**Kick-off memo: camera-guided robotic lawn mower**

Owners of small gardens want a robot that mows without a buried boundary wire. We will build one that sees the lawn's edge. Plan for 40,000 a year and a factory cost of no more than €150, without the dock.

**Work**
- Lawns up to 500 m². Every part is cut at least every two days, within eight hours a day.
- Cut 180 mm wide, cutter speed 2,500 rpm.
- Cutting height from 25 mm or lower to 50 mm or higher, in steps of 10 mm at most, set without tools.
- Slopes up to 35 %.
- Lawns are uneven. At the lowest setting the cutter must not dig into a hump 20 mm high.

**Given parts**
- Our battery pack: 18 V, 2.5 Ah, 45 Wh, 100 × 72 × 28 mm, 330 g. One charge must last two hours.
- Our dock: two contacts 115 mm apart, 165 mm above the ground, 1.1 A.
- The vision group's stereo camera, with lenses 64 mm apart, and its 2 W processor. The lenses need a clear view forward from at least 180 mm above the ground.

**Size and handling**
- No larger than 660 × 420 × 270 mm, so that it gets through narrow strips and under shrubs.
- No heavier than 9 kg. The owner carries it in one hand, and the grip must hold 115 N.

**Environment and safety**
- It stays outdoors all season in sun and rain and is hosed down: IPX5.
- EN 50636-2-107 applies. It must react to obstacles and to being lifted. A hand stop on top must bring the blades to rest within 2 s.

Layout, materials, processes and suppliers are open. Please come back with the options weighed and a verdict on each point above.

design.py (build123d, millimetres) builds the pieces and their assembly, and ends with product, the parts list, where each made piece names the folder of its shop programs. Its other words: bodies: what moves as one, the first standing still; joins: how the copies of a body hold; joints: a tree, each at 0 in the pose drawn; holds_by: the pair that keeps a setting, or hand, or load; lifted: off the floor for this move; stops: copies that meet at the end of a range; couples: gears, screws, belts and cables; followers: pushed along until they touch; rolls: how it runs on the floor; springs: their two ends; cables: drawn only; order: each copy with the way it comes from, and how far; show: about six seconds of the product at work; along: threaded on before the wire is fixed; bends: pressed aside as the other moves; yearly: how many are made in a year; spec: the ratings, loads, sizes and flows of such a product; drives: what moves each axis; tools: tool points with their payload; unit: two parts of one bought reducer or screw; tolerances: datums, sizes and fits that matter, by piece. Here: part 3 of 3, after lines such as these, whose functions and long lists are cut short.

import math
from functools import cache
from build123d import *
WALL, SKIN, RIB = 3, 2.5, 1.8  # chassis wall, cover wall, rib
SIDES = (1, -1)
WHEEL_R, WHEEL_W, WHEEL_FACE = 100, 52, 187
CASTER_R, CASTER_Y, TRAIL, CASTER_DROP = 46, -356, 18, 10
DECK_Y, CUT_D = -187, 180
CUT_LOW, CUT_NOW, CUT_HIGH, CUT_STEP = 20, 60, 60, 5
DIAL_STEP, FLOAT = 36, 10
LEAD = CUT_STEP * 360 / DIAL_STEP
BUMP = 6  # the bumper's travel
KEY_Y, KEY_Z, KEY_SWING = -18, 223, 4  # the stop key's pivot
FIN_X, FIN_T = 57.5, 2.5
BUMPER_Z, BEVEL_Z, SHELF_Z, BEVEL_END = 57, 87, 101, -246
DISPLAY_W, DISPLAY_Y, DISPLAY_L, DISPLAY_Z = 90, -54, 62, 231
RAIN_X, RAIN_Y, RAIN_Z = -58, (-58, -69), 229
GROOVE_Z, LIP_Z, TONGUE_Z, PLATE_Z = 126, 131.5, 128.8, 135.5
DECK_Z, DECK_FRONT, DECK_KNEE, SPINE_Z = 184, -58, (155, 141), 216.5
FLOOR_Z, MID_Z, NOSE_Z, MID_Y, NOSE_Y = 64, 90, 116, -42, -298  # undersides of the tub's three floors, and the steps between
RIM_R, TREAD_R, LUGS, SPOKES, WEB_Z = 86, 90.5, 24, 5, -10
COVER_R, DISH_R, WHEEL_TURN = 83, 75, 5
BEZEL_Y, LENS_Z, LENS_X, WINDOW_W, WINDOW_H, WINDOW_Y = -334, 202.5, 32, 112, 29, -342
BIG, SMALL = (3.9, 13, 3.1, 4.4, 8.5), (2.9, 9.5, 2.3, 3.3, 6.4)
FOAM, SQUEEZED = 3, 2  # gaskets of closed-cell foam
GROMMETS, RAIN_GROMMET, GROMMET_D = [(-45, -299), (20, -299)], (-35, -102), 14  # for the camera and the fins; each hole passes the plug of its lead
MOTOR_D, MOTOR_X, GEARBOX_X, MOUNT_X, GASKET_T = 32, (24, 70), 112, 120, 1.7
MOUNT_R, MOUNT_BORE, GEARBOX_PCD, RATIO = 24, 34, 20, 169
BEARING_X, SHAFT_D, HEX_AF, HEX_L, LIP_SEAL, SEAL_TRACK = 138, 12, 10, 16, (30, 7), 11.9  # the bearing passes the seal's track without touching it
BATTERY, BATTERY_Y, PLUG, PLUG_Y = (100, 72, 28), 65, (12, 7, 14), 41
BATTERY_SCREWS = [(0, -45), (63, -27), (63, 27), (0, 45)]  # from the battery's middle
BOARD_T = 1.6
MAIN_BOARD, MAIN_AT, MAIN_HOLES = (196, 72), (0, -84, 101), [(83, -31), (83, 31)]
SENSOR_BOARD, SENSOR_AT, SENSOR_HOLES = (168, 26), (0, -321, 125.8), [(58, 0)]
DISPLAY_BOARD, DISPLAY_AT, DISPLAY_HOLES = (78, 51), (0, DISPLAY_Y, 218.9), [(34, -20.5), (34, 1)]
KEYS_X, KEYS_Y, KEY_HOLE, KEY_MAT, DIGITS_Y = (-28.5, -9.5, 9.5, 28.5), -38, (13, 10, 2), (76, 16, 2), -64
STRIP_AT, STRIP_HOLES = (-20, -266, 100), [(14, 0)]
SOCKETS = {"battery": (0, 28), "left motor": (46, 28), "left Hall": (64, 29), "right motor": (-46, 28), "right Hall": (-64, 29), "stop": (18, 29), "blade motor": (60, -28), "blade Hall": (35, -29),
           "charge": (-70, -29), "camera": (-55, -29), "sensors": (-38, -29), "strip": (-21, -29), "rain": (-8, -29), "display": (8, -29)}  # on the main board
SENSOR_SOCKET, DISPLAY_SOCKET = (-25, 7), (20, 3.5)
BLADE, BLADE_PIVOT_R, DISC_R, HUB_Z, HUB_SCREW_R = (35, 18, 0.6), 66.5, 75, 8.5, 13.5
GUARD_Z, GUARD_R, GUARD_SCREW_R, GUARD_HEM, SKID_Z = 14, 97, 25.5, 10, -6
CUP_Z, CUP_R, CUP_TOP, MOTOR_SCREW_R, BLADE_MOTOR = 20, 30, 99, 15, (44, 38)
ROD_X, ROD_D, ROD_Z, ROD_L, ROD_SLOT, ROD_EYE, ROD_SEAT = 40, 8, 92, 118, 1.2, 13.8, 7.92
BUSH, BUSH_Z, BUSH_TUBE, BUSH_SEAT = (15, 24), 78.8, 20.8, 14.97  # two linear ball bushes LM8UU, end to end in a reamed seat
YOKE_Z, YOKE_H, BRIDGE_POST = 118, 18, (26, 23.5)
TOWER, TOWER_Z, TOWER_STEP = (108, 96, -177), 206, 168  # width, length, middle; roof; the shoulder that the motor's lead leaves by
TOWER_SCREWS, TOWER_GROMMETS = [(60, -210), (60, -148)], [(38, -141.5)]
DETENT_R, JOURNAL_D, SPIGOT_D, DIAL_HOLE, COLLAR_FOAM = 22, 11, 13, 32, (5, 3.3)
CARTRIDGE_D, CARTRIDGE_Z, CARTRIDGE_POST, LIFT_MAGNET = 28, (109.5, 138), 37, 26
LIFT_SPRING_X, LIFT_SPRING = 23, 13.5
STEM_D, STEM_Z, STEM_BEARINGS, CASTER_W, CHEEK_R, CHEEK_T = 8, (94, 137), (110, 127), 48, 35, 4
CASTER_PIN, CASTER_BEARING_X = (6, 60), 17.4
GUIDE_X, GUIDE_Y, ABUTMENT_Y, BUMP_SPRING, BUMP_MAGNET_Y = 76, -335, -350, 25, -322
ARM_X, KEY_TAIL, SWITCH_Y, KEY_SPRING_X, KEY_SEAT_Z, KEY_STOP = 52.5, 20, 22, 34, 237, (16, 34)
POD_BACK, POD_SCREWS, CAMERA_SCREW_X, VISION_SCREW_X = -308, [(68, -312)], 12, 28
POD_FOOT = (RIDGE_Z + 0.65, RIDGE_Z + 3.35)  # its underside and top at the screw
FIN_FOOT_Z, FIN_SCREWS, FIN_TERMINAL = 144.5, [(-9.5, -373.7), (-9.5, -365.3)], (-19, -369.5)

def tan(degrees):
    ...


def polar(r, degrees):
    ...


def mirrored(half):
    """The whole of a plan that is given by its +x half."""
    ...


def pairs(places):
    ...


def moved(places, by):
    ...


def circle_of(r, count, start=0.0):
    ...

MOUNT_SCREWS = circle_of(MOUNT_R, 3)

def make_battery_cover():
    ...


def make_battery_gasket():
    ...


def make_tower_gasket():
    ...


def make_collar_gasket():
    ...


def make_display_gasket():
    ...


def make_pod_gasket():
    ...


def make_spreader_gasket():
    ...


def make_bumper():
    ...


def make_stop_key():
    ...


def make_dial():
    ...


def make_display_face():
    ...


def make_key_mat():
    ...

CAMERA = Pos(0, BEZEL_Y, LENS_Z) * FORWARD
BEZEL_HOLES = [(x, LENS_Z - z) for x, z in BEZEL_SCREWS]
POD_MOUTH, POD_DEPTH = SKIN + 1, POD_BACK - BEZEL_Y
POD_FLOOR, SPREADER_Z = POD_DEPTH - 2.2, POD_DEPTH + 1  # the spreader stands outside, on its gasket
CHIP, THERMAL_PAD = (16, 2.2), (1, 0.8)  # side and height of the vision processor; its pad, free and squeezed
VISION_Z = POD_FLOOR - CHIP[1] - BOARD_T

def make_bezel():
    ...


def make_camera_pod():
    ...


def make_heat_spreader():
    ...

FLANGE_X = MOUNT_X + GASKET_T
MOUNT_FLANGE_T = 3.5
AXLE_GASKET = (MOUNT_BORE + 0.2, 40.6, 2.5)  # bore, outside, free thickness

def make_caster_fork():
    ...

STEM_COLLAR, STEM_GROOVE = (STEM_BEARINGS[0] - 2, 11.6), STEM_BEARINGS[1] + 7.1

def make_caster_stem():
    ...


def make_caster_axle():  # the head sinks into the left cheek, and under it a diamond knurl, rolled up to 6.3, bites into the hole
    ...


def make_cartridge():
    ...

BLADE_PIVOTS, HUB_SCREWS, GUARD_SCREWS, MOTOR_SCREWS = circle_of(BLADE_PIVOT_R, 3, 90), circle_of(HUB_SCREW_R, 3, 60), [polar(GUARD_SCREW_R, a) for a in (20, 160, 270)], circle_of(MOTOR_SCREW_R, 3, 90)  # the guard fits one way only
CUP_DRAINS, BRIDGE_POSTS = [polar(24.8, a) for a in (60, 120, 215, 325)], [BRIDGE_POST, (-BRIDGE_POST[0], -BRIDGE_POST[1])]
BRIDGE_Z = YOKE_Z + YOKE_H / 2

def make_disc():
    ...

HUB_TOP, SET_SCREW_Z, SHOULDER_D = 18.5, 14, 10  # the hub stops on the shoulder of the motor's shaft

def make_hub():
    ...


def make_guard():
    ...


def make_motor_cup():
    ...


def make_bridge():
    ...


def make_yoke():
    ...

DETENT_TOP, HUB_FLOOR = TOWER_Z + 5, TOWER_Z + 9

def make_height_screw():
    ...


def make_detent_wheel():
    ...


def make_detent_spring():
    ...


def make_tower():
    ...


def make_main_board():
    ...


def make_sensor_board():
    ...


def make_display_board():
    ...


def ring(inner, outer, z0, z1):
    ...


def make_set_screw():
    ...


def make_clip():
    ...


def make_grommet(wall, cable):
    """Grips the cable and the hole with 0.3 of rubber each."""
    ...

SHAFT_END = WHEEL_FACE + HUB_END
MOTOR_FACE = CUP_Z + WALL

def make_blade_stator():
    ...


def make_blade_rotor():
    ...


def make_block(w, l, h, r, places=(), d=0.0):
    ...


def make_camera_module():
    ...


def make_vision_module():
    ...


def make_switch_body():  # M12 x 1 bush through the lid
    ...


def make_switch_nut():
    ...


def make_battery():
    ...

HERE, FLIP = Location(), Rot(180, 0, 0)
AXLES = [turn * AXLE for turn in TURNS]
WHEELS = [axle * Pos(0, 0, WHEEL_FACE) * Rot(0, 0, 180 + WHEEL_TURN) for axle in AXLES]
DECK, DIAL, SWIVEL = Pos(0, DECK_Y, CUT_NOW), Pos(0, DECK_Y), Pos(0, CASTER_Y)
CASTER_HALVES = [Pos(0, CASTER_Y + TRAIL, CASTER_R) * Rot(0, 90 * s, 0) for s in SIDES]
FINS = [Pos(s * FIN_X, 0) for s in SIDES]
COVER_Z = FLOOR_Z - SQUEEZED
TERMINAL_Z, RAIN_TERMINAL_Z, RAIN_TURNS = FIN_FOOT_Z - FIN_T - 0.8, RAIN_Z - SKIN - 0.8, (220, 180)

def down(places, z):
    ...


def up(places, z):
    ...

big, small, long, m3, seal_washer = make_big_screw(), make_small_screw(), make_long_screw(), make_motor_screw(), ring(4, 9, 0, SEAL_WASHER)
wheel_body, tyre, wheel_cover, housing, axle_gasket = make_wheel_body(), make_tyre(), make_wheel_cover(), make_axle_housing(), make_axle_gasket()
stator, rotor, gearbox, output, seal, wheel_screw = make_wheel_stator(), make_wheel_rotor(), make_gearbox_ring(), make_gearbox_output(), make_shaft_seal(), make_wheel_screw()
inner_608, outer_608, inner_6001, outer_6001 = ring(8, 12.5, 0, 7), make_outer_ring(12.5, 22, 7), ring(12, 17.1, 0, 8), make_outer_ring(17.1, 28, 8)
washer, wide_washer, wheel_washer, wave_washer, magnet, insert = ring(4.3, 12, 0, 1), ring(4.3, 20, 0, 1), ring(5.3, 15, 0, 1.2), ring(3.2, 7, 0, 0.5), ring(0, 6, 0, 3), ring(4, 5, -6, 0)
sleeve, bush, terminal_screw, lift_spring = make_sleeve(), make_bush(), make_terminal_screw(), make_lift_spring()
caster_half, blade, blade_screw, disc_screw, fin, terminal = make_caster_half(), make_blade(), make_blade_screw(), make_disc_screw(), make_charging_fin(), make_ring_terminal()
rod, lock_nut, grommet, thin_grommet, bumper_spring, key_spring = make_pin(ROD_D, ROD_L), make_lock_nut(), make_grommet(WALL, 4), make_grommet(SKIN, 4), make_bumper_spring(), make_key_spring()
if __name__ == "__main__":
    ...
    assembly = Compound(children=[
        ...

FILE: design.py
        HERE * make_bumper(),  # Bumper-1
        *[Pos(s * GUIDE_X, ABUTMENT_Y, SHELF_Z + 7) * Rot(90, 0, 0) * bumper_spring for s in SIDES],  # Bumper spring
        *[p * magnet for p in down(pairs([(GUIDE_X, BUMP_MAGNET_Y)]), NOSE_Z - 3.5)],  # Bump magnet
        *[p * wide_washer for p in up(pairs([(GUIDE_X, GUIDE_Y)]), SHELF_Z - SKIN - 0.3)],  # Bumper washer
        *[p * big for p in up(pairs([(GUIDE_X, GUIDE_Y)]), SHELF_Z - SKIN - 1.3)],  # Bumper screw
        *[p * fin for p in FINS],  # Charging fin
        *[p * q * small for p in FINS for q in up(FIN_SCREWS, FIN_FOOT_Z - FIN_T)],  # Fin screw
        *[p * Pos(*FIN_TERMINAL, TERMINAL_Z) * terminal for p in FINS],  # Ring terminal
        *[p * Pos(*FIN_TERMINAL, TERMINAL_Z - 0.5) * wave_washer for p in FINS],  # Terminal washer
        *[p * Pos(*FIN_TERMINAL, TERMINAL_Z - 0.5) * FLIP * terminal_screw for p in FINS],  # Terminal screw
        CAMERA * make_bezel(),  # Bezel-1
        CAMERA * Pos(0, 0, WINDOW_Y - BEZEL_Y + 0.2) * make_block(WINDOW_W, WINDOW_H, 2, WINDOW_H / 2 - 0.3),  # Camera window-1
        CAMERA * make_camera_module(),  # Stereo camera-1
        *[CAMERA * p * small for p in down(pairs([(CAMERA_SCREW_X, 0)]), 6 + BOARD_T)],  # Camera screw
        CAMERA * Pos(0, 0, SKIN - 0.25) * make_pod_gasket(),  # Pod gasket-1
        CAMERA * make_camera_pod(),  # Camera pod-1
        CAMERA * Pos(0, 0, POD_DEPTH - 0.25) * make_spreader_gasket(),  # Spreader gasket-1
        CAMERA * make_heat_spreader(),  # Heat spreader-1
        CAMERA * Pos(0, 0, POD_FLOOR) * make_block(CHIP[0] - 1, CHIP[0] - 1, THERMAL_PAD[0], 1),  # Thermal pad-1
        CAMERA * Pos(0, 0, VISION_Z) * make_vision_module(),  # Vision module-1
        *[CAMERA * p * big for p in up(pairs([(VISION_SCREW_X, 0)]), VISION_Z)],  # Vision screw
        CAMERA * Pos(GROMMETS[0][0], 0, POD_DEPTH) * make_grommet(2.2, 4),  # Pod grommet-1
        *[CAMERA * p * small for p in up(BEZEL_HOLES, 0.6)],  # Bezel screw
        *[p * big for p in down(pairs(POD_SCREWS), POD_FOOT[1])],  # Pod screw
        Pos(0, DISPLAY_Y, DISPLAY_Z) * make_display_face(),  # Display face-1
        Pos(0, KEYS_Y, DISPLAY_Z - SKIN) * make_key_mat(),  # Key mat-1
        Pos(*DISPLAY_AT) * make_display_board(),  # Display board-1
        *[p * small for p in up(moved(pairs(DISPLAY_HOLES), DISPLAY_AT), DISPLAY_AT[2])],  # Display screw
        Pos(0, DISPLAY_Y, DISPLAY_Z - SKIN - SQUEEZED - 0.5) * make_display_gasket(),  # Display gasket-1
        *[Pos(RAIN_X, y, RAIN_Z) * m3 for y in RAIN_Y],  # Rain electrode
        *[Pos(RAIN_X, y, RAIN_TERMINAL_Z) * Rot(0, 0, turn) * terminal for y, turn in zip(RAIN_Y, RAIN_TURNS)],  # Rain terminal
        *[Pos(RAIN_X, y, RAIN_TERMINAL_Z) * FLIP * lock_nut for y in RAIN_Y],  # Rain nut
        HERE * make_stop_key(),  # Stop key-1

        *[Pos(s * KEY_SPRING_X, SWITCH_Y, SPINE_Z) * key_spring for s in SIDES],  # Key spring
        Pos(0, SWITCH_Y, SPINE_Z + 0.8) * make_switch_body(),  # Stop switch-1
        Pos(0, SWITCH_Y, SPINE_Z - 0.1) * ring(12, 16, 0, 1),  # Switch seal-1
        Pos(0, SWITCH_Y, SPINE_Z - 2.5) * ring(0, 8, 0, 226 - SPINE_Z + 2.5),  # Stop switch plunger-1
        Pos(0, SWITCH_Y, SPINE_Z - WALL - 2.5) * make_switch_nut(),  # Switch nut-1
        *[p * housing for p in AXLES],  # Axle housing
        *[p * Pos(0, 0, MOUNT_X - (AXLE_GASKET[2] - GASKET_T) / 2) * axle_gasket for p in AXLES],  # Axle gasket
        *[p * q * big for p in AXLES for q in down(MOUNT_SCREWS, FLANGE_X + MOUNT_FLANGE_T)],  # Axle screw
        *[p * stator for p in AXLES],  # Wheel motor stator
        *[p * rotor for p in AXLES],  # Wheel motor rotor
        *[p * gearbox for p in AXLES],  # Gearbox ring
        *[p * Rot(0, 0, WHEEL_TURN) * output for p in AXLES],  # Gearbox output
        *[p * q * m3 for p in AXLES for q in down(circle_of(GEARBOX_PCD / 2, 4, 45), GEARBOX_X + WALL)],  # Gearbox screw, thread lock
        *[p * Pos(0, 0, BEARING_X) * outer_6001 for p in AXLES],  # Axle bearing outer
        *[p * Pos(0, 0, BEARING_X) * inner_6001 for p in AXLES],  # Axle bearing inner
        *[p * Pos(0, 0, BEARING_X + 8) * seal for p in AXLES],  # Shaft seal
        *[p * wheel_body for p in WHEELS],  # Wheel body
        *[p * tyre for p in WHEELS],  # Tyre
        *[p * wheel_cover for p in WHEELS],  # Wheel cover
        *[p * Pos(0, 0, WEB_Z) * wheel_washer for p in WHEELS],  # Wheel washer
        *[p * Pos(0, 0, WEB_Z + 1.2) * wheel_screw for p in WHEELS],  # Wheel screw, thread lock
        SWIVEL * make_cartridge(),  # Caster cartridge-1
        SWIVEL * Pos(0, LIFT_MAGNET, NOSE_Z - 3.1) * magnet,  # Lift magnet-1
        *[p * lift_spring for p in down(pairs([(LIFT_SPRING_X, CASTER_Y)]), NOSE_Z)],  # Lift spring
        *[p * washer for p in up(pairs([(CARTRIDGE_POST, CASTER_Y)]), NOSE_Z - WALL - CASTER_DROP)],  # Drop washer
        *[p * big for p in up(pairs([(CARTRIDGE_POST, CASTER_Y)]), NOSE_Z - WALL - CASTER_DROP - 1)],  # Drop screw
        *[SWIVEL * Pos(0, 0, z) * outer_608 for z in STEM_BEARINGS],  # Swivel bearing outer
        *[SWIVEL * Pos(0, 0, z) * inner_608 for z in STEM_BEARINGS],  # Swivel bearing inner
        SWIVEL * ring(STEM_D + 0.2, 12, STEM_BEARINGS[0] + 7, STEM_BEARINGS[1]),  # Swivel spacer-1
        SWIVEL * make_caster_stem(),  # Caster stem-1
        SWIVEL * Pos(0, 0, STEM_GROOVE + 0.02) * make_clip(),  # Stem clip-1
        SWIVEL * make_caster_fork(),  # Caster fork-1
        CASTER_HALVES[0] * Pos(0, 0, -CASTER_PIN[1] / 2) * make_caster_axle(),  # Caster axle-1
        *[p * Pos(0, 0, CASTER_BEARING_X + 7) * sleeve for p in CASTER_HALVES],  # Caster sleeve
        *[p * caster_half for p in CASTER_HALVES],  # Caster wheel half
        *[p * Pos(0, 0, CASTER_BEARING_X) * outer_608 for p in CASTER_HALVES],  # Caster bearing outer
        *[p * Pos(0, 0, CASTER_BEARING_X) * inner_608 for p in CASTER_HALVES],  # Caster bearing inner
        HERE * make_tower(),  # Height tower-1
        Pos(0, 0, MID_Z + WALL - 0.5) * make_tower_gasket(),  # Tower gasket-1
        DIAL * Pos(0, 0, SPINE_Z - WALL - sum(COLLAR_FOAM) / 2) * make_collar_gasket(),  # Collar gasket-1
        *[p * thin_grommet for p in up(pairs(TOWER_GROMMETS), TOWER_STEP - SKIN)],  # Tower grommet
        *[p * big for p in up(pairs(TOWER_SCREWS), MID_Z)],  # Tower screw
        *[p * rod for p in down(pairs([(ROD_X, DECK_Y)]), ROD_Z)],  # Guide rod
        DIAL * make_dial(),  # Dial-1
        DIAL * make_detent_wheel(),  # Detent wheel-1
        DIAL * Pos(0, 0, TOWER_Z + 0.1) * make_detent_spring(),  # Detent spring-1
        DIAL * make_height_screw(),  # Height screw-1
        DIAL * Pos(0, 0, HUB_FLOOR) * big,  # Detent screw-1
        DECK * Pos(0, 0, YOKE_Z) * make_yoke(),  # Height yoke-1
        DECK * make_motor_cup(),  # Motor cup-1
        *[DECK * Pos(ROD_X, 0, BUSH_Z + k * BUSH[1]) * bush for k in range(2)],  # Linear bush
        DECK * make_bridge(),  # Cup bridge-1
        *[DECK * p * small for p in down(BRIDGE_POSTS, BRIDGE_Z + WALL)],  # Bridge screw
        DECK * make_blade_stator(),  # Blade motor stator-1
        DECK * make_blade_rotor(),  # Blade motor rotor-1
        *[DECK * p * m3 for p in up(MOTOR_SCREWS, CUP_Z)],  # Motor screw, thread lock
        DECK * make_guard(),  # Deck guard-1
        *[DECK * p * small for p in up(GUARD_SCREWS, GUARD_Z)],  # Guard screw
        DECK * make_hub(),  # Disc hub-1
        DECK * Pos(9.5, 0, SET_SCREW_Z) * Rot(0, 90, 0) * make_set_screw(),  # Hub set screw, thread lock-1
        DECK * make_disc(),  # Blade disc-1
        *[DECK * p * disc_screw for p in up(HUB_SCREWS, HUB_Z - WALL)],  # Disc screw, thread lock
        *[DECK * p * insert for p in up(BLADE_PIVOTS, 1)],  # Blade insert
        *[DECK * p * blade_screw for p in up(BLADE_PIVOTS, 1)],  # Blade screw
        *[DECK * Rot(0, 0, 90 + 120 * k) * Pos(BLADE_PIVOT_R, 0, -0.2) * blade for k in range(3)],  # Blade
        Pos(0, BATTERY_Y, COVER_Z + 1) * make_battery(),  # Battery-1
        Pos(0, PLUG_Y, COVER_Z + BATTERY[2] - 4) * make_block(*PLUG, 1, [(0, 0)], 5),  # Battery plug-1
        Pos(0, BATTERY_Y, COVER_Z + BATTERY[2] + 0.5) * make_block(40, 20, FOAM, 3),  # Battery pad-1
        Pos(0, BATTERY_Y, COVER_Z) * make_battery_cover(),  # Battery cover-1
        Pos(0, BATTERY_Y, COVER_Z - 0.5) * make_battery_gasket(),  # Battery gasket-1
        *[p * big for p in up(moved(mirrored(BATTERY_SCREWS), (0, BATTERY_Y)), COVER_Z - SKIN)],  # Battery screw
        Pos(*MAIN_AT) * make_main_board(),  # Main board-1
        *[p * small for p in down(moved(pairs(MAIN_HOLES), MAIN_AT), MAIN_AT[2] + BOARD_T)],  # Main board screw
        Pos(*SENSOR_AT) * make_sensor_board(),  # Sensor board-1
        *[p * small for p in down(moved(pairs(SENSOR_HOLES), SENSOR_AT), SENSOR_AT[2] + BOARD_T)],  # Sensor screw
        Pos(*STRIP_AT) * make_block(36, 14, BOARD_T, 2, pairs(STRIP_HOLES), SMALL[3]),  # Strip sensor-1
        *[p * small for p in down(moved(pairs(STRIP_HOLES), STRIP_AT), STRIP_AT[2] + BOARD_T)],  # Strip screw
    ])


# ---------------------------------------------------------------- Product

BLACK, DARK, GREY, ORANGE, RED = "#2b2b2d plastic", "#3d3e41 plastic", "#9ba5b5 plastic", "#f08a24 plastic", "#e0282e plastic"
UP, DOWN, LEFT, RIGHT, FRONT, REAR = [0, 0, 1], [0, 0, -1], [1, 0, 0], [-1, 0, 0], [0, -1, 0], [0, 1, 0]
GEARMOTOR = "brushless motor, 32 mm, 18 V 15 W, Hall encoder, with planetary gearbox 169:1"
SPINDLE = "brushless motor, 44 mm, sealed, 18 V 50 W 2500 rpm, ball bearings, Hall encoder"
STOP_SWITCH = "sealed push switch M12, IP67, two opening contacts, 30 V 2 A"
DIAL_SWING = (CUT_HIGH - CUT_LOW) / CUT_STEP * DIAL_STEP


def made(folder, material, finish, **more):
    return {"folder": folder, "material": material, "finish": finish, **more}


def unit(name, material, finish, grams, **more):
    return {"bought": name, "material": material, "finish": finish, "grams": grams, **more}


def standard(name, *pieces, finish="stainless steel"):
    return {piece: {"bought": name, "finish": finish} for piece in pieces}


def thread(male, d, pitch, at, z0, z1):
    return {"male": male, "d": d, "pitch": pitch, "from": [*at, z0], "to": [*at, z1]}


def copies(name, last, first=1):
    return [f"{name}-{k}" for k in range(first, last + 1)]


def put(what, way=None, travel=30, **more):
    return {"put": [what] if isinstance(what, str) else what, **({"from": way, "travel": travel} if way else {}), **more}


def drive_steps(k, out, inward):
    return [{"group": f"drive {k}", "steps": [
        put(f"Axle housing-{k}"), put([f"{n}-{k}" for n in ("Wheel motor stator", "Wheel motor rotor", "Gearbox ring", "Gearbox output")], inward, 70), put(copies("Gearbox screw, thread lock", 4 * k, 4 * k - 3), out, 70),
        put([f"Axle bearing outer-{k}", f"Axle bearing inner-{k}"], out, 40), put(f"Shaft seal-{k}", out), put(f"Axle gasket-{k}", inward, 105)]},
        put(f"@drive {k}", out, 110), put(copies("Axle screw", 3 * k, 3 * k - 2), out)]


def captive(screw, washer, way, travel):
    """A screw that comes with its washer on."""
    return [{"group": f"{screw} with washer", "steps": [put(screw), put(washer, [-v for v in way], 20)]}, put(f"@{screw} with washer", way, travel)]


def wheel_steps(k, out):  # the tyre is moulded over the wheel in its tool, not pushed on
    return [{"group": f"wheel {k}", "steps": [put(f"Wheel body-{k}"), put(f"Tyre-{k}", out, 60)]}, put(f"@wheel {k}", out, 60), put(f"Wheel washer-{k}", out), put(f"Wheel screw, thread lock-{k}", out), put(f"Wheel cover-{k}", out)]


def caster_steps(k, out):
    return {"group": f"caster half {k}", "steps": [put(f"Caster wheel half-{k}"), put([f"Caster bearing outer-{k}", f"Caster bearing inner-{k}"], out, 15), put(f"Caster sleeve-{k}", out, 15)]}


def bent(d, *corners, body="chassis"):
    """The points of a cable that runs from corner to corner, with bends of a little over three diameters."""
    p = [Vector(c) for c in corners]
    ways = [(b - a).normalized() for a, b in zip(p, p[1:])]
    marks = [(p[0], ways[0])]
    for corner, a, b in zip(p[1:], ways, ways[1:]):
        run = 3.15 * d * tan(a.get_angle(b) / 2)
        marks += [(corner - a * run, a), (corner + b * run, b)]
    return [[body, [round(v, 1) for v in at], [round(v, 2) for v in way]] for at, way in [*marks, (p[-1], ways[-1])]]


def to_socket(name, level):
    """The last two corners of a lead that drops into its socket on the main board."""
    x, y = moved([SOCKETS[name]], MAIN_AT)[0]
    return (x, y, level), (x, y, MAIN_AT[2] + BOARD_T + {"battery": 11, "blade motor": 10}.get(name, 7))


def lead(d, cores, finish, *corners, start=()):
    return {"d": d, "cores": cores, "finish": finish, "through": [*start, *bent(d, *corners)]}


def deck_lead(s, socket, level):
    """Out of the notch in the motor cup, through a service loop in the tower, and up through its grommet."""
    (x, y), z = TOWER_GROMMETS[0], CUT_NOW + MOTOR_FACE + BLADE_MOTOR[1]
    on_deck = bent(4, (s * 2.4, DECK_Y + 20, z), (s * 2.4, DECK_Y + 20, z + 19), (s * 2.4, DECK_Y + 33, z + 19), body="deck")[:-1]
    loop = [["deck", [s * 9, -140, z + 8], [s * 0.4, 0, -0.9]], ["chassis", [s * x, y, z + 12], UP]]
    return lead(4, 3 if s > 0 else 5, "black rubber", (s * x, y, TOWER_STEP - 6), (s * x, y, level), *to_socket(socket, level), start=on_deck + loop)


FIN_SHEATH_Z = PLATE_Z + 6


def fin_wire(s, finish):
    """From a ring terminal to the end of the two-core lead's sheath."""
    (x, y), start, z = moved([GROMMETS[1]], (s * 0.85, 0))[0], s * FIN_X + FIN_TERMINAL[0], TERMINAL_Z + 0.4
    return lead(1.6, 1, finish, (start, FIN_TERMINAL[1] + 11, z), (start, -335, z), (x + s * 12, y - 14, 154), (x, y, 154), (x, y, FIN_SHEATH_Z))


def rain_wire(y, turn, side):
    """From a ring terminal to the end of the two-core lead's sheath."""
    (x0, y0), (x1, y1), z = moved([polar(11, turn + 90)], (RAIN_X, y))[0], RAIN_GROMMET, RAIN_TERMINAL_Z + 0.4
    return lead(1.2, 1, "white plastic", (x0, y0, z), (x0, y1 + 10 + 2 * side, z), (x1, y1 + side, z), (x1, y1 + side, SPINE_Z + 3))


product = {
    "name": "Robotic lawn mower, camera guided, 500 m2",
    "yearly": 40000,
    "pieces": {
        "Tub": made("tub", "PP-GF30", BLACK), "Lid": made("lid", "ASA", BLACK), "Shell": made("shell", "ASA", BLACK), "Top panel": made("top_panel", "ASA", DARK),
        "Trim with handle": made("trim", "ASA", GREY), "Left arch": made("left_arch", "ASA", BLACK), "Right arch": made("right_arch", "ASA", GREY), "Bumper": made("bumper", "ASA", GREY),
        "Left scraper": made("left_scraper", "PA6-GF30", BLACK), "Right scraper": made("right_scraper", "PA6-GF30", BLACK), "Rear panel": made("rear_panel", "ASA", BLACK),
        "Stop key": made("stop_key", "ASA", RED), "Dial": made("dial", "ASA", GREY), "Display face": made("display_face", "PC", "clear"), "Key mat": made("key_mat", "silicone", "#55575b plastic"),
        "Bezel": made("bezel", "PC-ABS", BLACK), "Camera pod": made("camera_pod", "PC-ABS", BLACK), "Heat spreader": made("heat_spreader", "aluminium A380", "black paint"),
        "Charging fin": made("charging_fin", "brass C260", "nickel"),
        "Wheel body": made("wheel_body", "PP-GF30", ORANGE), "Tyre": made("tyre", "TPE", "#262627 plastic"), "Wheel cover": made("wheel_cover", "ASA", BLACK), "Axle housing": made("axle_housing", "PA6-GF30", BLACK),
        "Caster wheel half": made("caster_half", "ASA", BLACK), "Caster fork": made("caster_fork", "PA6-GF30", DARK), "Caster stem": made("caster_stem", "stainless steel 304", "stainless steel"),
        "Caster axle": made("caster_axle", "stainless steel 304", "stainless steel"), "Caster cartridge": made("cartridge", "PBT-GF30", BLACK),
        "Height tower": made("tower", "PP-GF30", DARK), "Height screw": made("height_screw", "acetal (POM)", "#e9e6dc plastic"), "Height yoke": made("yoke", "PA6", "#c9c4b4 plastic"),
        "Detent wheel": made("detent_wheel", "acetal (POM)", "#e9e6dc plastic"), "Detent spring": made("detent_spring", "stainless spring steel 301", "stainless steel", flexible=True),
        "Motor cup": made("motor_cup", "PA6-GF30", BLACK), "Cup bridge": made("bridge", "PA6-GF30", BLACK), "Deck guard": made("guard", "PP-GF30", BLACK), "Blade disc": made("disc", "PP-GF30", BLACK),
        "Disc hub": made("hub", "aluminium A380", "aluminium"), "Blade": made("blade", "spring steel", "steel"), "Battery cover": made("battery_cover", "PP-GF30", BLACK),
        **{name: made(name.lower().replace(" ", "_"), "foam", "black rubber") for name in ("Axle gasket", "Battery gasket", "Tower gasket", "Collar gasket", "Display gasket", "Pod gasket", "Spreader gasket")},
        **{name: made(name.lower().replace(" ", "_"), "stainless steel 304", "stainless steel") for name in ("Bumper spring", "Key spring", "Lift spring")},
        **{name: made(name.lower().replace(" ", "_"), "FR4", "green") for name in ("Main board", "Sensor board", "Display board")},
        **standard("TAPPING 3.9x13", "Lid screw", "Shell screw", "Panel screw", "Trim screw", "Scraper screw", "Bumper screw", "Pod screw", "Axle screw", "Drop screw", "Tower screw", "Detent screw", "Battery screw", "Vision screw"),
        **standard("TAPPING 2.9x9.5", "Fin screw", "Camera screw", "Display screw", "Bridge screw", "Guard screw", "Main board screw", "Strip screw", "Sensor screw", "Rear screw"),
        **standard("TAPPING 2.9x9.5", "Bezel screw", finish="#4a4b4e paint"),
        **standard("TAPPING 3.9x16", "Handle screw"), **standard("ISO10511 M3", "Rain nut"), **standard("ISO7045 M3x6", "Terminal screw"), **standard("DIN137 M3", "Terminal washer"),
        "Sealing washer": unit("bonded seal M4, self-centring, stainless ring with EPDM lip", "stainless steel 304", "stainless steel", 0.3),
        **standard("ISO7045 M3x8", "Gearbox screw, thread lock", "Motor screw, thread lock", "Rain electrode"), **standard("ISO7045 M4x10", "Disc screw, thread lock"), **standard("ISO7045 M5x16", "Wheel screw, thread lock"), **standard("ISO4026 M4x6", "Hub set screw, thread lock"),
        **standard("BEARING 6001", "Axle bearing outer", "Axle bearing inner"),
        **{f"{place} bearing {part}": unit("ball bearing 608-2RS, sealed, stainless", "stainless steel 420", "stainless steel", grams) for place in ("Swivel", "Caster") for part, grams in (("outer", 8), ("inner", 4))},
        **standard("MAGNET 6x3", "Bump magnet", "Lift magnet", finish="nickel"), **standard("INSERT M4x6", "Blade insert", finish="brass"), **standard("DIN6799 7", "Stem clip"),
        "Guide rod": unit(f"hardened and ground shaft {ROD_D} h6 x {ROD_L}, stainless", "stainless steel 420", "stainless steel", 46),
        "Linear bush": unit("linear ball bearing LM8UU, 8 x 15 x 24, sealed, stainless", "stainless steel 420", "stainless steel", 15),
        "Drop washer": unit("large washer ISO 7093 M4, stainless", "stainless steel 304", "stainless steel", 0.8), "Bumper washer": unit("mudguard washer 4.3 x 20 x 1, stainless", "stainless steel 304", "stainless steel", 2.4),
        "Wheel washer": unit("large washer ISO 7093 M5, stainless", "stainless steel 304", "stainless steel", 1.5),
        "Caster sleeve": unit("flanged sleeve 6 x 8 x 11, flange 12 x 1, acetal", "acetal (POM)", BLACK, 0.5), "Swivel spacer": unit("bearing spacer 8.2 x 12 x 10, aluminium", "aluminium 6061-T6", "aluminium", 1.6),
        "Thermal pad": unit("thermal pad 15 x 15 x 1, 3 W/mK, self-adhesive", "silicone", "#8fa0b8 plastic", 0.6),
        "Blade screw": unit("shoulder screw for mower blades M4, stainless, thread lock", "stainless steel 304", "stainless steel", 2, threads=[thread(True, 4, 0.7, (0, 0), 0, -5.5)]),
        "Shaft seal": unit("radial shaft seal 12 x 30 x 7, NBR", "rubber NBR", "black rubber", 3),
        "Seal cord": unit("silicone foam sealing cord 4 mm", "foam", "#b8b8b4 plastic", 9), "Battery pad": unit("self-adhesive foam pad 40 x 20 x 3", "foam", "black rubber", 0.4),
        **{name: unit(f"cable grommet for a {GROMMET_D} mm hole, EPDM, threaded on its lead", "rubber EPDM", "black rubber", 1.3) for name in ("Lid grommet", "Rain grommet", "Pod grommet", "Tower grommet")},
        "Vent membrane": unit("self-adhesive vent membrane on polyester fleece, 12 mm", "PET", "white plastic", 0.1), "Battery plug": unit("keyed three-pole battery plug, 15 A", "PA6", "#e2b21e plastic", 2),
        **{name: unit("crimp ring terminal M3", "copper", "tin", 0.5) for name in ("Ring terminal", "Rain terminal")},
        "Camera window": unit("coated glass window 112 x 29 x 2", "glass", "clear", 15),
        "Stereo camera": unit("stereo camera module, 64 mm base, two lenses", "FR4", "#17181a plastic", 30),
        "Vision module": unit("vision processor module with Wi-Fi, 5 V 2 W, cooled through the lid of its chip", "FR4", "green", 12),
        "Strip sensor": unit("three-axis magnetometer module, 3.3 V", "FR4", "green", 3),
        "Battery": unit("lithium-ion battery pack 18 V (20 V max) 2.5 Ah 45 Wh, five 18650 cells, with protection board and thermistor", "PC-ABS", "#2a62b8 plastic", 330),
        "Stop switch": unit(STOP_SWITCH, "PA6", BLACK, 7, threads=[thread(True, 12, 1, (0, 0), 0, -12)]), "Stop switch plunger": unit(STOP_SWITCH, "PA6", RED, 1),
        "Switch seal": unit("flat panel seal 12 x 16 x 1, EPDM", "rubber EPDM", "black rubber", 0.1), "Switch nut": unit("panel nut M12 x 1", "brass C360", "nickel", 2, threads=[thread(False, 12, 1, (0, 0), 0, 2.5)]),
        "Wheel motor stator": unit(GEARMOTOR, "steel", "#1d1d1f paint", 150), "Wheel motor rotor": unit(GEARMOTOR, "steel", "steel", 60),
        "Gearbox ring": unit(GEARMOTOR, "steel", "steel", 130, threads=[thread(False, 3, 0.5, p, GEARBOX_X, GEARBOX_X - 7) for p in circle_of(GEARBOX_PCD / 2, 4, 45)]),
        "Gearbox output": unit(GEARMOTOR, "steel", "stainless steel", 150, threads=[thread(False, 5, 0.8, (0, 0), SHAFT_END, SHAFT_END - 15)]),
        "Blade motor stator": unit(SPINDLE, "steel", "aluminium", 250, threads=[thread(False, 3, 0.5, p, MOTOR_FACE, MOTOR_FACE + 6.5) for p in MOTOR_SCREWS]), "Blade motor rotor": unit(SPINDLE, "steel", "stainless steel", 100),
    },
    "bodies": {
        "chassis": ["Tub-1"],
        **{f"{side} wheel": [f"{n}-{k}" for n in ("Wheel body", "Tyre", "Wheel cover", "Wheel washer", "Wheel screw, thread lock", "Gearbox output", "Axle bearing inner")] for k, side in ((1, "left"), (2, "right"))},
        "left rotor": ["Wheel motor rotor-1"], "right rotor": ["Wheel motor rotor-2"],
        "caster carrier": ["Caster cartridge-1", "Lift magnet-1", *copies("Swivel bearing outer", 2)],
        "caster fork": ["Caster fork-1", "Caster stem-1", "Stem clip-1", "Caster axle-1", "Swivel spacer-1", *copies("Swivel bearing inner", 2), *copies("Caster sleeve", 2), *copies("Caster bearing inner", 2)],
        "caster wheel": [*copies("Caster wheel half", 2), *copies("Caster bearing outer", 2)],
        "dial": ["Dial-1", "Detent wheel-1", "Height screw-1", "Detent screw-1"],
        "yoke": ["Height yoke-1"],
        "deck": ["Motor cup-1", "Cup bridge-1", "Blade motor stator-1", "Deck guard-1", *copies("Linear bush", 2), *copies("Bridge screw", 2), *copies("Motor screw, thread lock", 3), *copies("Guard screw", 3)],
        "disc": ["Blade disc-1", "Blade motor rotor-1", "Disc hub-1", "Hub set screw, thread lock-1", *copies("Disc screw, thread lock", 3), *copies("Blade insert", 3), *copies("Blade screw", 3)],
        **{f"blade {k}": [f"Blade-{k}"] for k in (1, 2, 3)},
        "bumper": ["Bumper-1", *copies("Bump magnet", 2)],
        "stop key": ["Stop key-1"], "stop plunger": ["Stop switch plunger-1"],
    },
    # The blades' knurled inserts are set with heat, and the caster's halves are welded by ultrasound on a ridge that melts away
    # The dial's hooks snap under the top panel and then turn in its hole; only the two keys tie it to the detent wheel
    # The window is bonded with elastic tape, which takes up the growth of the bezel and is drawn without thickness
    "joins": [
        *([f"{a}-{k}", f"{b}-{k}", how] for k in (1, 2) for a, b, how in (
            ("Tyre", "Wheel body", "overmould"), ("Wheel cover", "Wheel body", "snap"), ("Axle bearing outer", "Axle housing", "press"), ("Axle bearing inner", "Gearbox output", "press"),
            ("Shaft seal", "Axle housing", "press"), ("Caster bearing outer", "Caster wheel half", "press"), ("Caster sleeve", "Caster bearing inner", "press"))),
        *([f"{a}-{k}", b, "press"] for k in (1, 2) for a, b in (("Swivel bearing outer", "Caster cartridge-1"), ("Swivel bearing inner", "Caster stem-1"), ("Guide rod", "Height tower-1"), ("Linear bush", "Motor cup-1"))),
        *([f"Blade insert-{k}", "Blade disc-1", "press"] for k in (1, 2, 3)),
        ["Caster wheel half-1", "Caster wheel half-2", "weld"], ["Caster axle-1", "Caster fork-1", "press"], ["Caster stem-1", "Caster fork-1", "press"], ["Lift magnet-1", "Caster cartridge-1", "glue"],
        *([f"Bump magnet-{k}", "Bumper-1", "glue"] for k in (1, 2)),
        ["Dial-1", "Top panel-1", "snap"], ["Battery plug-1", "Battery-1", "press"],
        ["Camera window-1", "Bezel-1", "glue"], ["Display face-1", "Top panel-1", "glue"], ["Vent membrane-1", "Lid-1", "glue"], ["Battery pad-1", "Battery-1", "glue"], ["Thermal pad-1", "Vision module-1", "glue"],
    ],
    "joints": [
        *({"name": f"{side} {part}", "type": "hinge", "on": "chassis", "moves": f"{side} {part}", "at": [s * x, 0, WHEEL_R], "axis": LEFT} for s, side in ((1, "left"), (-1, "right")) for part, x in (("wheel", BEARING_X + 4), ("rotor", sum(MOTOR_X) / 2))),
        {"name": "caster drop", "type": "slide", "on": "chassis", "moves": "caster carrier", "at": [0, CASTER_Y, NOSE_Z], "axis": DOWN, "range": [0, CASTER_DROP], "lifted": True, "holds_by": "load"},
        {"name": "caster swivel", "type": "hinge", "on": "caster carrier", "moves": "caster fork", "at": [0, CASTER_Y, sum(STEM_BEARINGS) / 2], "axis": UP},
        {"name": "caster roll", "type": "hinge", "on": "caster fork", "moves": "caster wheel", "at": [0, CASTER_Y + TRAIL, CASTER_R], "axis": LEFT},
        {"name": "height dial", "type": "hinge", "on": "chassis", "moves": "dial", "at": [0, DECK_Y, TOWER_Z - 4], "axis": UP, "range": [-DIAL_SWING, 0], "holds_by": ["Detent spring-1", "Detent wheel-1"]},
        {"name": "cutting height", "type": "slide", "on": "chassis", "moves": "yoke", "at": [0, DECK_Y, CUT_NOW + YOKE_Z], "axis": UP, "range": [CUT_LOW - CUT_NOW, 0]},
        {"name": "deck float", "type": "slide", "on": "yoke", "moves": "deck", "at": [0, DECK_Y, CUT_NOW + YOKE_Z], "axis": UP, "range": [0, FLOAT], "holds_by": "load"},
        {"name": "blade disc", "type": "hinge", "on": "deck", "moves": "disc", "at": [0, DECK_Y, CUT_NOW + MOTOR_FACE], "axis": UP},
        *({"name": f"blade {k + 1}", "type": "hinge", "on": "disc", "moves": f"blade {k + 1}", "at": [x, DECK_Y + y, CUT_NOW], "axis": UP} for k, (x, y) in enumerate(BLADE_PIVOTS)),
        {"name": "bumper", "type": "slide", "on": "chassis", "moves": "bumper", "at": [0, GUIDE_Y, SHELF_Z], "axis": REAR, "range": [0, BUMP]},
        {"name": "stop key", "type": "hinge", "on": "chassis", "moves": "stop key", "at": [0, KEY_Y, KEY_Z], "axis": RIGHT, "range": [0, KEY_SWING]},
        {"name": "stop plunger", "type": "slide", "on": "chassis", "moves": "stop plunger", "at": [0, SWITCH_Y, SPINE_Z], "axis": UP, "range": [-3.4, 0]},
    ],
    "stops": [{"joint": joint, "at": at, "between": [a, b]} for joint, at, a, b in (
        ("caster drop", 0, "Caster cartridge-1", "Tub-1"), ("caster drop", CASTER_DROP, "Caster cartridge-1", "Drop washer-1"),
        ("height dial", 0, "Detent wheel-1", "Height tower-1"), ("height dial", -DIAL_SWING, "Detent wheel-1", "Height tower-1"),
        ("deck float", 0, "Cup bridge-1", "Height yoke-1"), ("deck float", FLOAT, "Motor cup-1", "Height yoke-1"),
        ("bumper", 0, "Bumper-1", "Tub-1"), ("bumper", BUMP, "Bumper-1", "Tub-1"), ("stop key", 0, "Stop key-1", "Lid-1"), ("stop key", KEY_SWING, "Stop key-1", "Lid-1"))],
    "couples": [
        *({"follows": f"{side} rotor", "drive": f"{side} wheel", "ratio": RATIO, "between": [f"Wheel motor rotor-{k}", f"Gearbox output-{k}"], "unit": True} for k, side in ((1, "left"), (2, "right"))),
        {"follows": "cutting height", "drive": "height dial", "ratio": LEAD / 360, "left": True, "between": ["Height yoke-1", "Height screw-1"]},
    ],
    "followers": [{"joint": "stop plunger", "between": ["Stop switch plunger-1", "Stop key-1"], "toward": 1}],
    "bends": [["Detent spring-1", "Detent wheel-1"]],
    "springs": [
        *({"copy": f"Bumper spring-{k}", "from": ["chassis", [s * GUIDE_X, ABUTMENT_Y, SHELF_Z + 7]], "to": ["bumper", [s * GUIDE_X, ABUTMENT_Y - BUMP_SPRING, SHELF_Z + 7]]} for k, s in ((1, 1), (2, -1))),
        *({"copy": f"Key spring-{k}", "from": ["chassis", [s * KEY_SPRING_X, SWITCH_Y, SPINE_Z]], "to": ["stop key", [s * KEY_SPRING_X, SWITCH_Y, KEY_SEAT_Z]]} for k, s in ((1, 1), (2, -1))),
        *({"copy": f"Lift spring-{k}", "from": ["chassis", [s * LIFT_SPRING_X, CASTER_Y, NOSE_Z + LIFT_SPRING]], "to": ["caster carrier", [s * LIFT_SPRING_X, CASTER_Y, NOSE_Z]]} for k, s in ((1, 1), (2, -1))),
    ],
    "drives": [
        *({"joint": f"{side} wheel", "by": [f"Wheel motor stator-{k}", f"Wheel motor rotor-{k}"], "rated": 2.2, "peak": 4.5, "speed": 192, "brake": False} for k, side in ((1, "left"), (2, "right"))),
        {"joint": "blade disc", "by": ["Blade motor stator-1", "Blade motor rotor-1"], "rated": 0.15, "peak": 0.3, "speed": 15000, "brake": False},
    ],
    "tools": [{"on": "Blade disc-1", "at": [0, DECK_Y, CUT_NOW + HUB_Z - WALL], "payload_kg": 0}],
    "rolls": {"along": FRONT, "wheels": [["left wheel", "Tyre-1"], ["right wheel", "Tyre-2"], ["caster roll", "Caster wheel half-1", "Caster wheel half-2"]]},
    # Supply: the 18 V pack (21 V full) feeds the main board through a plug in its pocket, a 7 A fuse and a MOSFET main switch; the controller reads a shunt both ways and keeps the draw under 5 A.
    # The power key closes the main switch and the controller holds it; switched off, bridges and converter are dead and the pack gives some microamps.
    # The dock, which isn't drawn, gives 1.1 A through the fins, a 2 A fuse, a MOSFET and a diode. It wakes the controller, which charges only between 0 and 45 C and ends the charge by the current.
    # 5 V, 3 A from the main board's step-down converter: camera and vision module, Hall encoders, buzzer. 3.3 V, 0.8 A from its regulator: controller, display, sensors.
    # Wheel motors: a three-phase bridge of 5.5 A peak each (1.5 A at peak torque), by a 3 x 0.5 mm2 lead; their Hall encoders by a five-core lead to the controller.
    # Blade motor: a Hall-commutating gate driver with six 60 V MOSFETs and a shunt that limits at 7.8 A (5.3 A and 0.9 W at peak torque), by a 3 x 0.75 mm2 lead, and a five-core Hall lead; both have a service loop in the tower.
    # Stop key, by a four-core lead: its first contact clears a latch, which takes the controller's signals off all three bridges; these then short and brake the motors, and the controller can't drive them.
    # Only the start key, with the controller's consent, sets the latch again; the controller reads the second contact and the latch.
    # Bump and lift: three linear Hall sensors on analogue inputs, by a five-core lead; a bump trips at 1.5 mm, a sixth off the field, a lift takes four fifths, and each rest value is learned at the factory.
    # The inertial unit on the main board and the wheels' current catch what these can't: a knock on the shell, and the tail being raised by the handle, which pitches the mower while the wheels run free.
    # Strip sensor: two-wire bus, four cores. Display board: the same, and a core each for the power and the start key. Rain electrodes: two cores to an analogue input.
    # Camera: 5 V and a serial line in one four-core lead, and a flat cable on to the vision module.
    # The leads to the upper half have slack to lift it 150 mm, and the battery's to take the pack out. No two sockets are alike; the plugs on them aren't drawn
    "cables": [
        lead(5, 3, "red plastic", (0, PLUG_Y, COVER_Z + BATTERY[2] - 4), (0, PLUG_Y, 120), (0, 85, 120), (0, 85, 156), *to_socket("battery", 156)),
        *(lead(4, 3, "black rubber", (s * MOTOR_X[0], -6, WHEEL_R), (s * 9, -6, WHEEL_R), (s * 9, -14, 130), *to_socket(f"{side} motor", 130)) for s, side in ((1, "left"), (-1, "right"))),
        *(lead(3, 5, "grey plastic", (s * MOTOR_X[0], 6, WHEEL_R), (s * 12, 6, WHEEL_R), (s * 12, 6, 140), *to_socket(f"{side} Hall", 140)) for s, side in ((1, "left"), (-1, "right"))),
        deck_lead(1, "blade motor", 184), deck_lead(-1, "blade Hall", 184),
        lead(3, 4, "grey plastic", (0, SWITCH_Y, SPINE_Z - 23.2), (0, SWITCH_Y, 170), (28, 75, 170), (28, 75, 146), *to_socket("stop", 146)),
        lead(3, 6, "grey plastic", (*moved([DISPLAY_SOCKET], DISPLAY_AT)[0], DISPLAY_AT[2] - 5), (*moved([DISPLAY_SOCKET], DISPLAY_AT)[0], 196), (36, 10, 196), (36, 10, 176), *to_socket("display", 176)),
        lead(4, 4, "black rubber", (GROMMETS[0][0], BEZEL_Y + 6 + BOARD_T, LENS_Z), (GROMMETS[0][0], -293, LENS_Z), (GROMMETS[0][0], -293, 172), (*GROMMETS[0], 152), (*GROMMETS[0], 118),
             (-84, -255, 122), (-84, -24, 122), (-84, -24, 156), (-55, -50, 156), *to_socket("camera", 156)),
        lead(0.4, 24, "#c98a2e plastic", *((x, BEZEL_Y + depth, LENS_Z) for x, depth in ((20, 6 + BOARD_T), (20, 12), (-20, 12), (-20, 16), (18, 16), (18, VISION_Z)))),
        fin_wire(1, "red plastic"), fin_wire(-1, "black rubber"),
        lead(4, 2, "black rubber", (*GROMMETS[1], FIN_SHEATH_Z), (*GROMMETS[1], 118), (84, -255, 123), (84, MAIN_AT[1], 123), (SOCKETS["charge"][0], MAIN_AT[1], 123), *to_socket("charge", 123)),
        lead(2.5, 5, "grey plastic", (SENSOR_SOCKET[0], SENSOR_AT[1] + SENSOR_SOCKET[1] + 2, 129.3), (SENSOR_SOCKET[0], -275, 129.3), (-61, -240, 129.3), (-61, -128, 129.3), *to_socket("sensors", 129.3)),
        lead(2.5, 4, "grey plastic", (*STRIP_AT[:2], STRIP_AT[2] + BOARD_T), (*STRIP_AT[:2], 111), (-62, -235, 111), (-62, -126, 111), (-36, -123, 118), *to_socket("strip", 118)),
        *(rain_wire(y, turn, side) for y, turn, side in zip(RAIN_Y, RAIN_TURNS, (0.62, -0.62))),
        lead(3, 2, "white plastic", (*RAIN_GROMMET, SPINE_Z + 3), (*RAIN_GROMMET, 195), (-35, -20, 195), (-35, -20, 172), *to_socket("rain", 172)),
    ],
    "order": [
        put("Tub-1"), *drive_steps(1, LEFT, RIGHT), *drive_steps(2, RIGHT, LEFT),
        {"group": "yoke", "steps": [put("Height screw-1"), put("Height yoke-1", path=[[0, 0, 11], [0, 0, 45]], lead=-LEAD, at=[0, DECK_Y, 0])]},
        {"group": "deck", "steps": [
            put("Motor cup-1"), put("Linear bush-1", UP, 55), put("Linear bush-2", UP), put(["Blade motor stator-1", "Blade motor rotor-1"], UP, 125), put(copies("Motor screw, thread lock", 3), DOWN), put("Disc hub-1", DOWN), put("Hub set screw, thread lock-1", LEFT),
            put("@yoke", UP, 65), put("Cup bridge-1", UP), put(copies("Bridge screw", 2), UP)]},
        {"group": "height unit", "steps": [  # with the deck pushed right up, the motor backs the height screw while the detent screw is driven
            put("Height tower-1"), put(copies("Tower grommet", 2), DOWN, 80), put(copies("Guide rod", 2), DOWN, 120), put("@deck", DOWN, 125),
            put("Detent wheel-1", UP), put("Detent screw-1", UP), put("Detent spring-1", UP), put("Collar gasket-1", UP)]},
        put("Tower gasket-1", UP, 45), put("@height unit", UP, 80), put(copies("Tower screw", 4), DOWN),
        put("Main board-1", UP, 130), put(copies("Main board screw", 4), UP, 40), put("Sensor board-1", UP), put(copies("Sensor screw", 2), UP), put("Strip sensor-1", UP, 45), put(copies("Strip screw", 2), UP, 45),
        put("Seal cord-1", UP, 100),
        {"group": "bezel", "steps": [put("Bezel-1"), put("Camera window-1", FRONT), put("Stereo camera-1", REAR), put(copies("Camera screw", 2), REAR)]},
        {"group": "vision", "steps": [put("Vision module-1"), put("Thermal pad-1", REAR)]},
        {"group": "camera", "steps": [put("Camera pod-1"), put("Pod grommet-1", REAR), put("Spreader gasket-1", REAR), put("Heat spreader-1", REAR), put("@vision", FRONT), put(copies("Vision screw", 2), FRONT, 35),
            put("Pod gasket-1", FRONT), put("@bezel", FRONT), put(copies("Bezel screw", 3), FRONT)]},

        {"group": "shell", "steps": [put("Shell-1"), put(copies("Charging fin", 2), DOWN, 80), put(copies("Fin screw", 4), DOWN, 50), put(copies("Ring terminal", 2), DOWN, 50),
            *(step for k in (1, 2) for step in captive(f"Terminal screw-{k}", f"Terminal washer-{k}", DOWN, 50)), put("@camera", UP), put(copies("Pod screw", 2), UP, 60)]},
        {"group": "panel", "steps": [put("Top panel-1"), put(copies("Rain electrode", 2), UP), put(copies("Rain terminal", 2), DOWN, 40), put(copies("Rain nut", 2), DOWN, 40),
            put("Display face-1", UP), put("Key mat-1", DOWN, 40), put("Display board-1", DOWN, 40), put(copies("Display screw", 4), DOWN, 40)]},
        {"group": "upper half", "steps": [
            put("Lid-1"), put("Vent membrane-1", UP), put([*copies("Lid grommet", 2), "Rain grommet-1"], UP), put("Switch seal-1", UP), put(["Stop switch-1", "Stop switch plunger-1"], UP, 40), put("Switch nut-1", DOWN, 90),
            put(copies("Key spring", 2), UP), put("Stop key-1", UP), put("Display gasket-1", UP), put("@shell", UP, 180), put(copies("Shell screw", 4), UP, 90),
            put("@panel", UP, 70), *(step for k in range(1, 7) for step in captive(f"Panel screw-{k}", f"Sealing washer-{k}", DOWN, 100)), put(["Left arch-1", "Right arch-1"], UP, 100), put("Trim with handle-1", UP, 110),
            put(copies("Trim screw", 4), DOWN, 90), *(step for k in range(1, 5) for step in captive(f"Handle screw-{k}", f"Sealing washer-{k + 6}", DOWN, 90))]},
        put("@upper half", UP, 180), put(copies("Lid screw", 10), DOWN, 80), put("Dial-1", UP),
        caster_steps(1, LEFT), caster_steps(2, RIGHT), {"group": "caster wheel", "steps": [put("@caster half 1"), put("@caster half 2", RIGHT)]},
        {"group": "cartridge", "steps": [put("Caster cartridge-1"), put("Lift magnet-1", UP), put(["Swivel bearing outer-1", "Swivel bearing inner-1"], DOWN), put("Swivel spacer-1", UP), put(["Swivel bearing outer-2", "Swivel bearing inner-2"], UP)]},
        {"group": "caster", "steps": [
            put("Caster fork-1"), put("Caster stem-1", UP), put("@caster wheel", DOWN, 90), put("Caster axle-1", LEFT, 65), put("@cartridge", UP, 35), put("Stem clip-1", RIGHT, 30), put(copies("Lift spring", 2), UP)]},
        put("@caster", DOWN, 90), put(copies("Drop washer", 2), DOWN), put(copies("Drop screw", 2), DOWN),
        {"group": "bumper", "steps": [put("Bumper-1"), put(copies("Bump magnet", 2), UP), put(copies("Bumper spring", 2), UP)]},
        put("@bumper", DOWN, 125), put(copies("Bumper washer", 2), DOWN, 50), put(copies("Bumper screw", 2), DOWN, 60),
        put("Rear panel-1", REAR, 40), put(copies("Rear screw", 2), DOWN, 50), put(["Left scraper-1", "Right scraper-1"], DOWN, 50), put(copies("Scraper screw", 4), DOWN, 60),
        *wheel_steps(1, LEFT), *wheel_steps(2, RIGHT),
        {"group": "battery", "steps": [put("Battery-1"), put("Battery pad-1", UP), put("Battery plug-1", UP)]}, put("@battery", DOWN, 50), put("Battery gasket-1", DOWN), put("Battery cover-1", DOWN), put(copies("Battery screw", 6), DOWN),
        put("Deck guard-1", DOWN), put(copies("Guard screw", 3), DOWN),
        {"group": "disc", "steps": [put("Blade disc-1"), put(copies("Blade insert", 3), DOWN)]}, put("@disc", DOWN), put(copies("Disc screw, thread lock", 3), DOWN), put(copies("Blade", 3), DOWN), put(copies("Blade screw", 3), DOWN),
    ],
    "show": [
        {"move": {"height dial": -6 * DIAL_STEP}, "seconds": 1.2},
        {"move": {"roll": 600, "blade disc": 3600}, "seconds": 2.2, "steady": True},
        {"move": {"bumper": BUMP, "deck float": FLOAT, "blade disc": 4080}, "seconds": 0.3, "steady": True},
        {"move": {"roll": 300, "bumper": 0, "deck float": 0, "caster swivel": 180, "blade disc": 6120}, "seconds": 1.3, "steady": True},
        {"move": {"stop key": KEY_SWING, "blade disc": 6480}, "seconds": 0.5},
        {"move": {"stop key": 0, "height dial": 0}, "seconds": 0.8},
    ],
    "tolerances": {"Caster stem": {"features": [{"at": [STEM_D / 2, 0, STEM_BEARINGS[1] + 3.5], "size": "js5"}]}},  # ground, for the inner rings of the two 608 bearings
    "spec": {"size": [594, 374, 242], "grams": 7800, "volts": 18, "watts": 22, "run_hours": 2, "ip": 5, "use": "outdoor", "rpm": 2500,
             "loads": [{"on": "Trim with handle-1", "newtons": 115, "way": UP, "at": [0, 96, 226]}]},
}
